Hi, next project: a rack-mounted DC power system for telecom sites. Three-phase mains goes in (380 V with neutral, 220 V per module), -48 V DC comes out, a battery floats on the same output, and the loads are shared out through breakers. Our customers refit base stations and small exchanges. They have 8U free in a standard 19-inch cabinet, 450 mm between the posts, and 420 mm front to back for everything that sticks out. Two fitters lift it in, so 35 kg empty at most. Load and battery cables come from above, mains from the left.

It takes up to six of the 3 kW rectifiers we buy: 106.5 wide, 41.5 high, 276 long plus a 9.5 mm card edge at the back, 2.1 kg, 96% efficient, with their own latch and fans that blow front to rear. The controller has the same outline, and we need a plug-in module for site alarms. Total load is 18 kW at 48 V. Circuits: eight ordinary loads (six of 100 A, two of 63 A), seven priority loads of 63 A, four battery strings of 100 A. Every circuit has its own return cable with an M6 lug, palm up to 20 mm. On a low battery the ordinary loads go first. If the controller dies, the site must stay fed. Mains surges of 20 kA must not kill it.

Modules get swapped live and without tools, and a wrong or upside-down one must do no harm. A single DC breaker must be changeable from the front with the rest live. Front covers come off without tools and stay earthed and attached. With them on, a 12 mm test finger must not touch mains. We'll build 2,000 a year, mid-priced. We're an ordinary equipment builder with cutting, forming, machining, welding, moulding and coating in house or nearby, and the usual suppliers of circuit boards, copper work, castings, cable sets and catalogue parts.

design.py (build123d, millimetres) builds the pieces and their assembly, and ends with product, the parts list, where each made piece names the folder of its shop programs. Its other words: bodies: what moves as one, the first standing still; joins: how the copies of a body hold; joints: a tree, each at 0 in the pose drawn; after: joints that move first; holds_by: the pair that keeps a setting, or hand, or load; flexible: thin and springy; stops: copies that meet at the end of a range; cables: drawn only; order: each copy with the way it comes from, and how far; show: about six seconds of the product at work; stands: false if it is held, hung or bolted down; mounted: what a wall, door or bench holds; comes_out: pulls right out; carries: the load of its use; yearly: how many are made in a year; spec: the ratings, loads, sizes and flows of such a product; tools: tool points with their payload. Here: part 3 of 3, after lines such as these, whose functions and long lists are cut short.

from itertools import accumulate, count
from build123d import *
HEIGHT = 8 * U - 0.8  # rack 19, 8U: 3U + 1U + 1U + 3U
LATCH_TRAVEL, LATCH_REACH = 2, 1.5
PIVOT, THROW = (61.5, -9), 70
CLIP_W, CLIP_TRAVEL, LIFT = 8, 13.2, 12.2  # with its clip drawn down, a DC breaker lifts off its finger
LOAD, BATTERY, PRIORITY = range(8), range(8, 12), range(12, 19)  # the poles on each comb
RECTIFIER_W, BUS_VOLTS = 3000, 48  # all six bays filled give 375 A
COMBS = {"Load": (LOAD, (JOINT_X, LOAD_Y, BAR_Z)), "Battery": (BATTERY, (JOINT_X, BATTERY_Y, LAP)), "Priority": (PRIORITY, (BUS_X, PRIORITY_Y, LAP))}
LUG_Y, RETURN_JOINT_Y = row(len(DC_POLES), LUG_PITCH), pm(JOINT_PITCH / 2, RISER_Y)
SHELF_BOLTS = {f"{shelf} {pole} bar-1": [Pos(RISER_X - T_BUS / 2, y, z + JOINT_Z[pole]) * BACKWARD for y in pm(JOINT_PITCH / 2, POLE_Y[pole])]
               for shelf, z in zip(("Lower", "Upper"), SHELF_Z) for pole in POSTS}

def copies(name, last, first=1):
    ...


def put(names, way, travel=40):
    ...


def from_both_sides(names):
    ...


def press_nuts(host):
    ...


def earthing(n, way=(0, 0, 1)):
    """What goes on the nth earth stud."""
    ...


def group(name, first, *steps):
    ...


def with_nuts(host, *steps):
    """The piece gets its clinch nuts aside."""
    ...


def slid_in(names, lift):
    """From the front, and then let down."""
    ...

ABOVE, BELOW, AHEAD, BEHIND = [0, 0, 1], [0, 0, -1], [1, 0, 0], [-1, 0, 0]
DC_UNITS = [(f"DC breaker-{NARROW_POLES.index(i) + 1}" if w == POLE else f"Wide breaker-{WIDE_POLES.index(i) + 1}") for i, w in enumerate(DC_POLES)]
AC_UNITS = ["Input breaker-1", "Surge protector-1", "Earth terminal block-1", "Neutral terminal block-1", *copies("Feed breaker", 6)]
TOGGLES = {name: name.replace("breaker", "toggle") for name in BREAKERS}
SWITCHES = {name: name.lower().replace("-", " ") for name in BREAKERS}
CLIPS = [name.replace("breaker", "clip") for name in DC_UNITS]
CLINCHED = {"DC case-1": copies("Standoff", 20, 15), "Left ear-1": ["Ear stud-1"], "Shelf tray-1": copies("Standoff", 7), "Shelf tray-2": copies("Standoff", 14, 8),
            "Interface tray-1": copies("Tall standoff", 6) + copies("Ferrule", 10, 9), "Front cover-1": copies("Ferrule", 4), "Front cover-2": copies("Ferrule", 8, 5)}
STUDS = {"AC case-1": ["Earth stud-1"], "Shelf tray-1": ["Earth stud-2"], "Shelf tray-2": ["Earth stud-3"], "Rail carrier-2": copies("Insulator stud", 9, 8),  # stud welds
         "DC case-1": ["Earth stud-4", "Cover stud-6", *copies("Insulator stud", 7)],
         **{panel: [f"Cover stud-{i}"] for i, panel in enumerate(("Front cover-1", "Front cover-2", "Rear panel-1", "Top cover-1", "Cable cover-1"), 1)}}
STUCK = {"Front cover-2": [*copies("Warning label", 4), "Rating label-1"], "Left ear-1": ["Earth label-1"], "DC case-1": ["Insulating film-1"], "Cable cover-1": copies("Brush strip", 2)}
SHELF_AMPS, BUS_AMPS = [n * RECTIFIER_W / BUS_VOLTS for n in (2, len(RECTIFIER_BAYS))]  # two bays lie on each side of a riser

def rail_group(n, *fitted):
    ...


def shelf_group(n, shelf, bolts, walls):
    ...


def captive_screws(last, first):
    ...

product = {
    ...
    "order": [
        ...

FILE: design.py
        shelf_group(1, "Lower", copies("Terminal bolt", 8), [copies("Partition", 3)]), put("@shelf 1", ABOVE),
        *[with_nuts(guide) for guide in copies("Module guide", 2)],
        shelf_group(2, "Upper", copies("Terminal bolt", 12, 9), [copies("Partition", 6, 4), "@Module guide-1", "@Module guide-2"]), put("@shelf 2", ABOVE),

        group("DC unit", "DC case-1", put("Earth pad-1", [0, -1, 0]), put(copies("Cord eye", 4, 3), BEHIND), put(STUDS["DC case-1"], ABOVE, 150), *press_nuts("DC case-1"), put(CLINCHED["DC case-1"], BELOW),
              slid_in(["Insulating film-1"], 20), put("Case grommet-1", ABOVE, 150), *earthing(4), *earthing(10),
              put([*copies("Insulator", 7), "Signal board-1", "DC surge arrester-1"], ABOVE, 150), put(copies("Board screw", 20, 15), ABOVE, 150),
              put(["Negative busbar-1", "Shunt-1"], ABOVE, 150), slid_in([f"{name} comb-1" for name in COMBS], 20), put(copies("Contactor", 2), ABOVE, 150),
              put(["Joint bolt-1", *copies("Joint bolt", 7, 3)], ABOVE, 150), put(copies("Tap fuse", 4), ABOVE, 150), put(copies("Tap screw", 4), ABOVE, 150),
              rail_group(2, *[slid_in([name, TOGGLES[name]], LIFT) for name in DC_UNITS], put(CLIPS, BELOW), put(copies("Insulator", 9, 8), BEHIND)),
              slid_in(["@rail 2"], LIFT), *from_both_sides(copies("Carrier screw", 8, 5)),  # the cage clamps grip the fingers
              with_nuts("Return busbar-1", put(copies("Lug bolt", len(LUG_Y)), AHEAD)), put("@Return busbar-1", ABOVE, 60), put(copies("Bar bolt", 2), BEHIND)),
        put("@DC unit", ABOVE),
        group("earthed ear", "Left ear-1", put("Ear stud-1", BEHIND), *earthing(11, AHEAD), put("Earth label-1", AHEAD)),
        *from_both_sides(["@earthed ear", "Right ear-1"]), *from_both_sides(copies("Ear screw", 14)),
        *from_both_sides(copies("Strap", 2)), *from_both_sides(copies("Strap screw", 16)),
        put("Negative riser-1", BEHIND, 180), put("Joint bolt-2", ABOVE, 150),
        *[step for n, way in ((1, 1), (2, -1)) for step in (with_nuts(f"Bar bracket-{n}"), {"put": [f"@Bar bracket-{n}"], "path": [[0, 5 * way, 0], [-150, 0, 0]]})],
        *from_both_sides(copies("Bracket screw", 4)),
        with_nuts("Earth bar-1", put(copies("Tap screw", 8, 5), ABOVE)), put("@Earth bar-1", ABOVE, 90),
        put("Return riser-1", BEHIND, 270), put(copies("Earth bolt", 3), ABOVE, 90), put(copies("Riser bolt", 10), BEHIND),
        group("back", "Rear panel-1", put(STUDS["Rear panel-1"], AHEAD), *press_nuts("Rear panel-1"), *earthing(7, AHEAD)), put("@back", BEHIND),
        *from_both_sides(copies("Panel screw", 4)), *from_both_sides(copies("Black screw", 6, 5)), put(copies("Panel screw", 6, 5), BELOW),
        group("top", "Top cover-1", put(STUDS["Top cover-1"], BELOW), *earthing(8, BELOW)),
        group("cable entry", "Cable cover-1", put(STUDS["Cable cover-1"], BELOW), *earthing(9, BELOW), put(STUCK["Cable cover-1"], BELOW)),
        put("@top", ABOVE), put("@cable entry", ABOVE), put(copies("Panel screw", 14, 7), ABOVE),
        put(["Controller-1", "Controller display-1"], AHEAD, 320),
        {"put": ["Controller latch-1"], "path": [[0, LATCH_TRAVEL, 0], [60, 0, 0]]},  # rides in with the controller, pushed back by its ramp
        group("interface module", "Interface tray-1", put(copies("Tall standoff", 6), BELOW), captive_screws(10, 9),
              group("alarm card", "Interface board-1", put("Alarm terminals-1", ABOVE)), {"put": ["@alarm card"], "path": [[-5, 0, 0], [0, 0, 50]]},
              put(copies("Board screw", 26, 21), ABOVE), put("Alarm plug-1", AHEAD)),
        put("@interface module", AHEAD, 320),
        group("AC cover", "Front cover-1", put(STUDS["Front cover-1"], BEHIND), captive_screws(4, 1), *earthing(5, BEHIND), put("Blanking strip-1", AHEAD)),
        group("DC cover", "Front cover-2", put(STUDS["Front cover-2"], BEHIND), captive_screws(8, 5), *earthing(6, BEHIND), put(STUCK["Front cover-2"], AHEAD)),
        put("@AC cover", AHEAD), put("@DC cover", AHEAD),
    ],
    "show": [
        {"move": {SWITCHES["Input breaker-1"]: THROW}, "seconds": 0.7},
        {"move": {SWITCHES[name]: THROW for name in AC_UNITS[4:]}, "seconds": 0.7},
        {"move": {SWITCHES[DC_UNITS[i]]: THROW for i in BATTERY}, "seconds": 0.6},
        {"move": {SWITCHES[DC_UNITS[i]]: THROW for i in [*LOAD, *PRIORITY]}, "seconds": 0.7},
        {"move": {"latch": LATCH_TRAVEL}, "seconds": 0.3},
        {"move": {"controller": 180}, "seconds": 1.4},
        {"move": {"controller": 0}, "seconds": 1.4},
        {"move": {"latch": 0}, "seconds": 0.3},
    ],
    "stands": False,
    "mounted": ["Left ear-1", "Right ear-1"],
    "carries": [{"on": ["Shelf tray-1"], "newtons": 85}, {"on": ["Shelf tray-2"], "newtons": 45}],  # rectifiers of 2.1 kg
    "spec": {
        "size": [None, 482.6, HEIGHT], "grams": 30600, "volts": 380, "watts": BUS_AMPS * BUS_VOLTS, "ip": 20,
        "mates": [["Left ear-1", "rack 19 8U"]],
        "swap": {"pull": AHEAD, "grip": "Controller-1", "release": "latch", "tools": False},  # the modules; the subrack itself stays bolted in
        "air": {"in": AHEAD, "watts": 750, "rise": 15},  # moved by the fans of the rectifiers, which are shipped apart
        "live": {f"{bar}-1": 58 for bar in ("Lower negative bar", "Upper negative bar", "Negative riser", "Negative busbar", "Load comb", "Battery comb", "Priority comb")},
        "amps": {**{bar: SHELF_AMPS for bar in SHELF_BOLTS},
                 **{f"{bar}-1": BUS_AMPS for bar in ("Negative riser", "Return riser", "Negative busbar", "Return busbar", "Load comb", "Battery comb", "Priority comb")}},
    },
}
